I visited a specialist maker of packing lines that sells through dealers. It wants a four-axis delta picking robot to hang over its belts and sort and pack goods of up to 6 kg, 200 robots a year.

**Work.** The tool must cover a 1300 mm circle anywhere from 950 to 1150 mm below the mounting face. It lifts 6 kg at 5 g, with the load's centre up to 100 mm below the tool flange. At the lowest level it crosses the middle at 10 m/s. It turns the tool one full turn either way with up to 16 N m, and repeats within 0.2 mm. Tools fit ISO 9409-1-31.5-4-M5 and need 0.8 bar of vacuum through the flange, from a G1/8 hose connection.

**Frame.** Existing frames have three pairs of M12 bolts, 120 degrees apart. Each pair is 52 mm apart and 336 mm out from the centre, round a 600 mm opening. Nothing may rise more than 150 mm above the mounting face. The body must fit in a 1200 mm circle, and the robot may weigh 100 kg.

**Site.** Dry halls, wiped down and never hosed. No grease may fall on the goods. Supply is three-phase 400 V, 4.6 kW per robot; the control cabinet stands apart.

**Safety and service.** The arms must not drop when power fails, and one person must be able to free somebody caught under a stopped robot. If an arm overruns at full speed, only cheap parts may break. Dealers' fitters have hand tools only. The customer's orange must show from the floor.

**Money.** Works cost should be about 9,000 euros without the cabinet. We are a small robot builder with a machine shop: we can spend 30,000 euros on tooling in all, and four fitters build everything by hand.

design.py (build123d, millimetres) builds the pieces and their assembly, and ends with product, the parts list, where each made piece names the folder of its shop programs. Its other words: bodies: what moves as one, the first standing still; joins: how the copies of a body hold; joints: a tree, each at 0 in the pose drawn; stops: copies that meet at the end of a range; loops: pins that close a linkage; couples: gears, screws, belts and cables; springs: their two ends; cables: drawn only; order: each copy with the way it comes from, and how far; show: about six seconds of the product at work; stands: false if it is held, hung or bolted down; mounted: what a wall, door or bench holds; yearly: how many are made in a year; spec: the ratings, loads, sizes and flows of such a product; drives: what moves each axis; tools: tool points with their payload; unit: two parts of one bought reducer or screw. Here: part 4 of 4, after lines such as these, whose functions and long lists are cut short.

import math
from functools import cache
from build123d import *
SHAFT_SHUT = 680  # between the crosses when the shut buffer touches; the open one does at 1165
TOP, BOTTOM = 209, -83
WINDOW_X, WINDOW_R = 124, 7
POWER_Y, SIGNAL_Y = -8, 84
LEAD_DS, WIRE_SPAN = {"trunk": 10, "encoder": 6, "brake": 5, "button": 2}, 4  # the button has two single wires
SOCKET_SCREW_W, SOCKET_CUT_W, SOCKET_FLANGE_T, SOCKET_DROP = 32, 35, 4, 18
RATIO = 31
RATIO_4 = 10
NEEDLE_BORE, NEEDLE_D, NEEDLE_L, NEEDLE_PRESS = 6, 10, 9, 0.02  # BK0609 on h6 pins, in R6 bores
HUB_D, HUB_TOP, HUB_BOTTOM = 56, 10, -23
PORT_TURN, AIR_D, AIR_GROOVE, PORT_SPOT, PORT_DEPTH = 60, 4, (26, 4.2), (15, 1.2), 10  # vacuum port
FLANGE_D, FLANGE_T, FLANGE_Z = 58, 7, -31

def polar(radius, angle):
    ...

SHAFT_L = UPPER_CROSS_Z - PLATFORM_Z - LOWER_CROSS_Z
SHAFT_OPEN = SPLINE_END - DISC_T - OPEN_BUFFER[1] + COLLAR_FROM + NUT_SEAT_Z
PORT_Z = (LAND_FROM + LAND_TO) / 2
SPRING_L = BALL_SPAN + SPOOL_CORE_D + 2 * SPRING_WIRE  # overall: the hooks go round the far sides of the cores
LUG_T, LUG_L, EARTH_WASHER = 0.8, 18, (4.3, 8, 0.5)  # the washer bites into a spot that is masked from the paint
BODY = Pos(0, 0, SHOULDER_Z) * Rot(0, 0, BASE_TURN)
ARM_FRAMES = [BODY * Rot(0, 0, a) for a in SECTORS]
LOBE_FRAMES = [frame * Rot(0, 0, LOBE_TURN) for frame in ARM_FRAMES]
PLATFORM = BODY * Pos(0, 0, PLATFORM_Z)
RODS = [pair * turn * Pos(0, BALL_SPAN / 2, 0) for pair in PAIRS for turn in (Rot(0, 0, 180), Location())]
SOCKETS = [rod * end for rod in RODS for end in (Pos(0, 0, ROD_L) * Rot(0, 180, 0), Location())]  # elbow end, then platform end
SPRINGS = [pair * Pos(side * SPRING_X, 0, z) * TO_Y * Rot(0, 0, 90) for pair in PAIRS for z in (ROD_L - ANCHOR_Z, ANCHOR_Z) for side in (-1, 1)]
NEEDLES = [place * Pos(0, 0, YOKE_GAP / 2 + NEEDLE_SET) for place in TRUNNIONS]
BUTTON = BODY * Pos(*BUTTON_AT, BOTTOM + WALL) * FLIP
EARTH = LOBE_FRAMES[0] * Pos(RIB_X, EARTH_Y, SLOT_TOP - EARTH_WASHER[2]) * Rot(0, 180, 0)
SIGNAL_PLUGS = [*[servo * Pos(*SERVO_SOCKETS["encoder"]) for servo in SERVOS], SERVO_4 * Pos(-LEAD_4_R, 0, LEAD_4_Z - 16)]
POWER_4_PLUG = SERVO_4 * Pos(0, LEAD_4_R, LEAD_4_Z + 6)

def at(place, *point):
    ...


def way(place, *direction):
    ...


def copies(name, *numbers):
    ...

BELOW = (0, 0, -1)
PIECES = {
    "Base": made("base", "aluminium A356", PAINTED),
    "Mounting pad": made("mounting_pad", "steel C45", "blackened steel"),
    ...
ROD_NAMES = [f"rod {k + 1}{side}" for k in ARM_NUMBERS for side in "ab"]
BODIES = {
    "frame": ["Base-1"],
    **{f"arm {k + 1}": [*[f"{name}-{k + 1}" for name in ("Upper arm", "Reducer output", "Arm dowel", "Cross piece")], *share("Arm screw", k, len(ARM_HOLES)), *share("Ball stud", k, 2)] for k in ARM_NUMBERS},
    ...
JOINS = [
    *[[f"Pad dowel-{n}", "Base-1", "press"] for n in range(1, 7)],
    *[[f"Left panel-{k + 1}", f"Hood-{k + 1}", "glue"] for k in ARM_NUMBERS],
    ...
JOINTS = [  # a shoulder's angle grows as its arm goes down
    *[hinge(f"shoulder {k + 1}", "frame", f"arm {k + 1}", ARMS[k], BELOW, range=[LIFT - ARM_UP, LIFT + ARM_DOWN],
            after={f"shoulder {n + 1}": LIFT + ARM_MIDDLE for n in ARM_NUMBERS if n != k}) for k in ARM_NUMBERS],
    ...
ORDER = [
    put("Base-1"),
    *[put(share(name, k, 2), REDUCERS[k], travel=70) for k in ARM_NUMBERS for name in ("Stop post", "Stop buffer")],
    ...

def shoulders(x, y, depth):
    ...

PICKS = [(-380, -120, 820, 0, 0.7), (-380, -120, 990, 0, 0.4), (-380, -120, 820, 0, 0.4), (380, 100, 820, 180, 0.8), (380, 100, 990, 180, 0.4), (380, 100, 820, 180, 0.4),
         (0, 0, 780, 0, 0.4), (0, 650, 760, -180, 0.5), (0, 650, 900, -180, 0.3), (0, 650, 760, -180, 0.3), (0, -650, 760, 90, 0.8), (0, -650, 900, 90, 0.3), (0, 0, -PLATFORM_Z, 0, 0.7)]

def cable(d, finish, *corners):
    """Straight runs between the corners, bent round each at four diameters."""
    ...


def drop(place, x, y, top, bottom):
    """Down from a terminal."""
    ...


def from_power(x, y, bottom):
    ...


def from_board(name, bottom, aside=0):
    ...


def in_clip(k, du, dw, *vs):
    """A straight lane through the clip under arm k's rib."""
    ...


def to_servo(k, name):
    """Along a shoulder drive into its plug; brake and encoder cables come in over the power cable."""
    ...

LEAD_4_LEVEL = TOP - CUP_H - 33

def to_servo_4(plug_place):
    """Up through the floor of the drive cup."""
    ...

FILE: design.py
# Electrics. The controller stands in a cabinet of its own, with four servo drives, the 24 V supply, a 1.2 Ah battery, the safety relay and the stop
# button
#   Rail        Source                           Volts   Amps                 Way
#   motors 1-3  one drive each                   3 x 400 3.5 each, 10.5 peak  power socket (16 A), 4 x 1.5 mm2, M23 plug (30 A)
#   motor 4     its drive                        3 x 400 1.2, 3.6 peak        power socket, 4 x 0.75 mm2, M12 plug (12 A)
#   brakes 1-3  each drive's brake output        24      0.6 each             signal socket, trunk, board, 2 x 0.5 mm2, M12 T plug (12 A)
#   release     the cabinet's own battery        24      1.8                  signal socket, trunk, board, 2 A fuse, button (3 A), a diode to each brake
#   encoders    each drive's encoder input       5       0.15 each            signal socket, trunk, board, three shielded pairs, M12 A plug
#   turn count  lithium cell on the board        3.6     0.0002               220 ohms, then a diode and a 1 k return to each encoder cable
#   earth       the cabinet's earth bar                                       power socket, 1.5 mm2 to the earth screw, a core to each motor
# Each motor's thermal protector reports through its encoder, and its drive trips on it or on overcurrent.
# The stop button and the guard switches open the safety relay: the drives stop, lose their torque (STO) and drop the brakes.
# The release rail is dead unless the cabinet's release switch is turned, which also opens that relay; a button that sticks does nothing in work.
# Without torque, and without mains, the drives short their motors, so released arms sink slowly. A 33 V suppressor across each brake lets it close fast.
# Each encoder keeps its own 0 V and shield from its plug to its drive; the brakes' return touches neither.
MOTOR_CABLE, ENCODER_CABLE, PLAIN_CABLE = "orange rubber", "green rubber", "dark grey rubber"
CABLES = [
    cable(9, MOTOR_CABLE, *from_power(9, -2, 75), *to_servo(0, "power")),
    cable(9, MOTOR_CABLE, *from_power(-7, 18, 130), *in_clip(1, 0, 0, -15, 85), *to_servo(1, "power")),
    cable(9, MOTOR_CABLE, *from_power(-0.5, -19, 130), *in_clip(0, -3, 5.5, 20), at(BODY, 68, -22, 130), at(LOBE_FRAMES[2], 90, 5, 70), *to_servo(2, "power")),
    cable(6, MOTOR_CABLE, *from_power(-9, 0, LEAD_4_LEVEL), *to_servo_4(POWER_4_PLUG)),
    cable(3, "yellow rubber", at(LOBE_FRAMES[0], WINDOW_X + 5, POWER_Y + 24, TOP - SOCKET_DROP), at(EARTH, 2 * LUG_L, 0, 2.5), at(EARTH, LUG_L, 0, 2.5)),
    cable(10, PLAIN_CABLE, *drop(LOBE_FRAMES[0], WINDOW_X, SIGNAL_Y, TOP - SOCKET_DROP, 110), at(BODY, 15, 80, 110), *in_clip(0, -2.6, -4.6, 76, -5), *from_board("trunk", 120)[::-1]),
    cable(6, ENCODER_CABLE, *from_board("encoder 1", 112), *in_clip(0, 6.2, -3.6, -10, 72), *to_servo(0, "encoder")),
    cable(6, ENCODER_CABLE, *from_board("encoder 2", 130), *in_clip(2, 2.6, 0, 65, 0), at(ARM_FRAMES[1], 30, 120, 100), *to_servo(1, "encoder")),
    cable(6, ENCODER_CABLE, *from_board("encoder 3", 104), *to_servo(2, "encoder")),
    cable(6, ENCODER_CABLE, *from_board("encoder 4", LEAD_4_LEVEL), *to_servo_4(SIGNAL_PLUGS[-1])),
    cable(5, PLAIN_CABLE, *from_board("brake 1", 135), *in_clip(0, 4.7, 3.2, -10, 62), *to_servo(0, "brake")),
    cable(5, PLAIN_CABLE, *from_board("brake 2", 130), *in_clip(2, -3.1, 0, 56, 0), at(ARM_FRAMES[1], 30, 105, 130), at(ARM_FRAMES[1], 130, 118, 128), *to_servo(1, "brake")),
    cable(5, PLAIN_CABLE, *from_board("brake 3", 116), *to_servo(2, "brake")),
    *[cable(2, finish, *from_board("button", 60, side * WIRE_SPAN / 2), *drop(BUTTON, -4 * side, 0, -80, -33)) for side, finish in ((-1, "red rubber"), (1, "blue rubber"))],
]

product = {
    "name": "Four-axis delta picking robot, 1300 mm, 6 kg",
    "yearly": 200,
    "pieces": PIECES,
    "bodies": BODIES,
    "joins": JOINS,
    "joints": JOINTS,
    "stops": [{"joint": "telescope", "at": SHAFT_SHUT - SHAFT_L, "between": ["Upper sleeve-1", "Shut buffer-1"]},
              {"joint": "telescope", "at": SHAFT_OPEN - SHAFT_L, "between": ["Nut washer-1", "Open buffer-1"]}],
    "loops": [*[{"type": "ball", "between": [name, f"arm {k // 2 + 1}"], "at": at(SOCKETS[2 * k]), "axis": way(RODS[k], 0, 0, 1)} for k, name in enumerate(ROD_NAMES) if k],
              *[{"between": ["lower cross", "flange"], "at": at(place, 0, 0, NEEDLE_L / 2), "axis": way(place, 0, 0, 1)} for place in NEEDLES[6:]]],
    "couples": [*[{"follows": f"motor {n}", "drive": f"shoulder {n}", "ratio": RATIO, "between": [f"Reducer input-{n}", f"Reducer output-{n}"], "unit": True} for n in (1, 2, 3)],
                {"follows": "motor 4", "drive": "axis 4", "ratio": RATIO_4, "between": ["Small reducer input-1", "Small reducer output-1"], "unit": True}],
    "springs": [{"copy": f"Spring-{k + 1}", "from": [ROD_NAMES[k // 4 * 2], at(place, 0, 0, -SPRING_L / 2)], "to": [ROD_NAMES[k // 4 * 2 + 1], at(place, 0, 0, SPRING_L / 2)]}
                for k, place in enumerate(SPRINGS)],
    # Paths are planned to 315 N m a shoulder, which the reducers bear in every cycle; the peak is kept for emergency stops
    "drives": [*[{"joint": f"shoulder {n}", "by": [f"Servo stator-{n}", f"Servo rotor-{n}"], "rated": 140, "peak": 420, "speed": 900, "brake": True} for n in (1, 2, 3)],  # 4650 rpm: 10 m/s at the tool
               {"joint": "axis 4", "by": ["Small servo stator-1", "Small servo rotor-1"], "rated": 12, "peak": 16, "speed": 1800, "brake": False}],  # peak: the drive's torque limit
    "tools": [{"on": "Output shaft-1", "at": at(PLATFORM, 0, 0, FLANGE_Z), "payload_kg": 6}],
    "cables": CABLES,
    "order": ORDER,
    "show": [{"move": {**shoulders(x, y, depth), "axis 4": turn}, "seconds": seconds} for x, y, depth, turn, seconds in PICKS],
    "stands": False,
    "mounted": copies("Mounting pad", 1, 2, 3),
    "spec": {"grams": 85000,
             "volts": 400, "watts": 4600, "mates": [["Output shaft-1", "PCD 31.5"], ["Output shaft-1", "G1/8"]],
             "loads": [{"on": "Output shaft-1", "newtons": 360, "way": list(BELOW), "at": at(PLATFORM, 0, 0, FLANGE_Z)},  # the payload, lifted at 5 g
                       {"joint": "axis 4", "newton_metres": 16}],
             "flows": [{"of": "air", "bar": 0.8, "in": at(PLATFORM, *polar(HUB_D / 2 - 2, PORT_TURN), PORT_Z), "out": at(PLATFORM, 0, 0, FLANGE_Z + 5), "bore": 2.5}]},  # vacuum for the tool
}
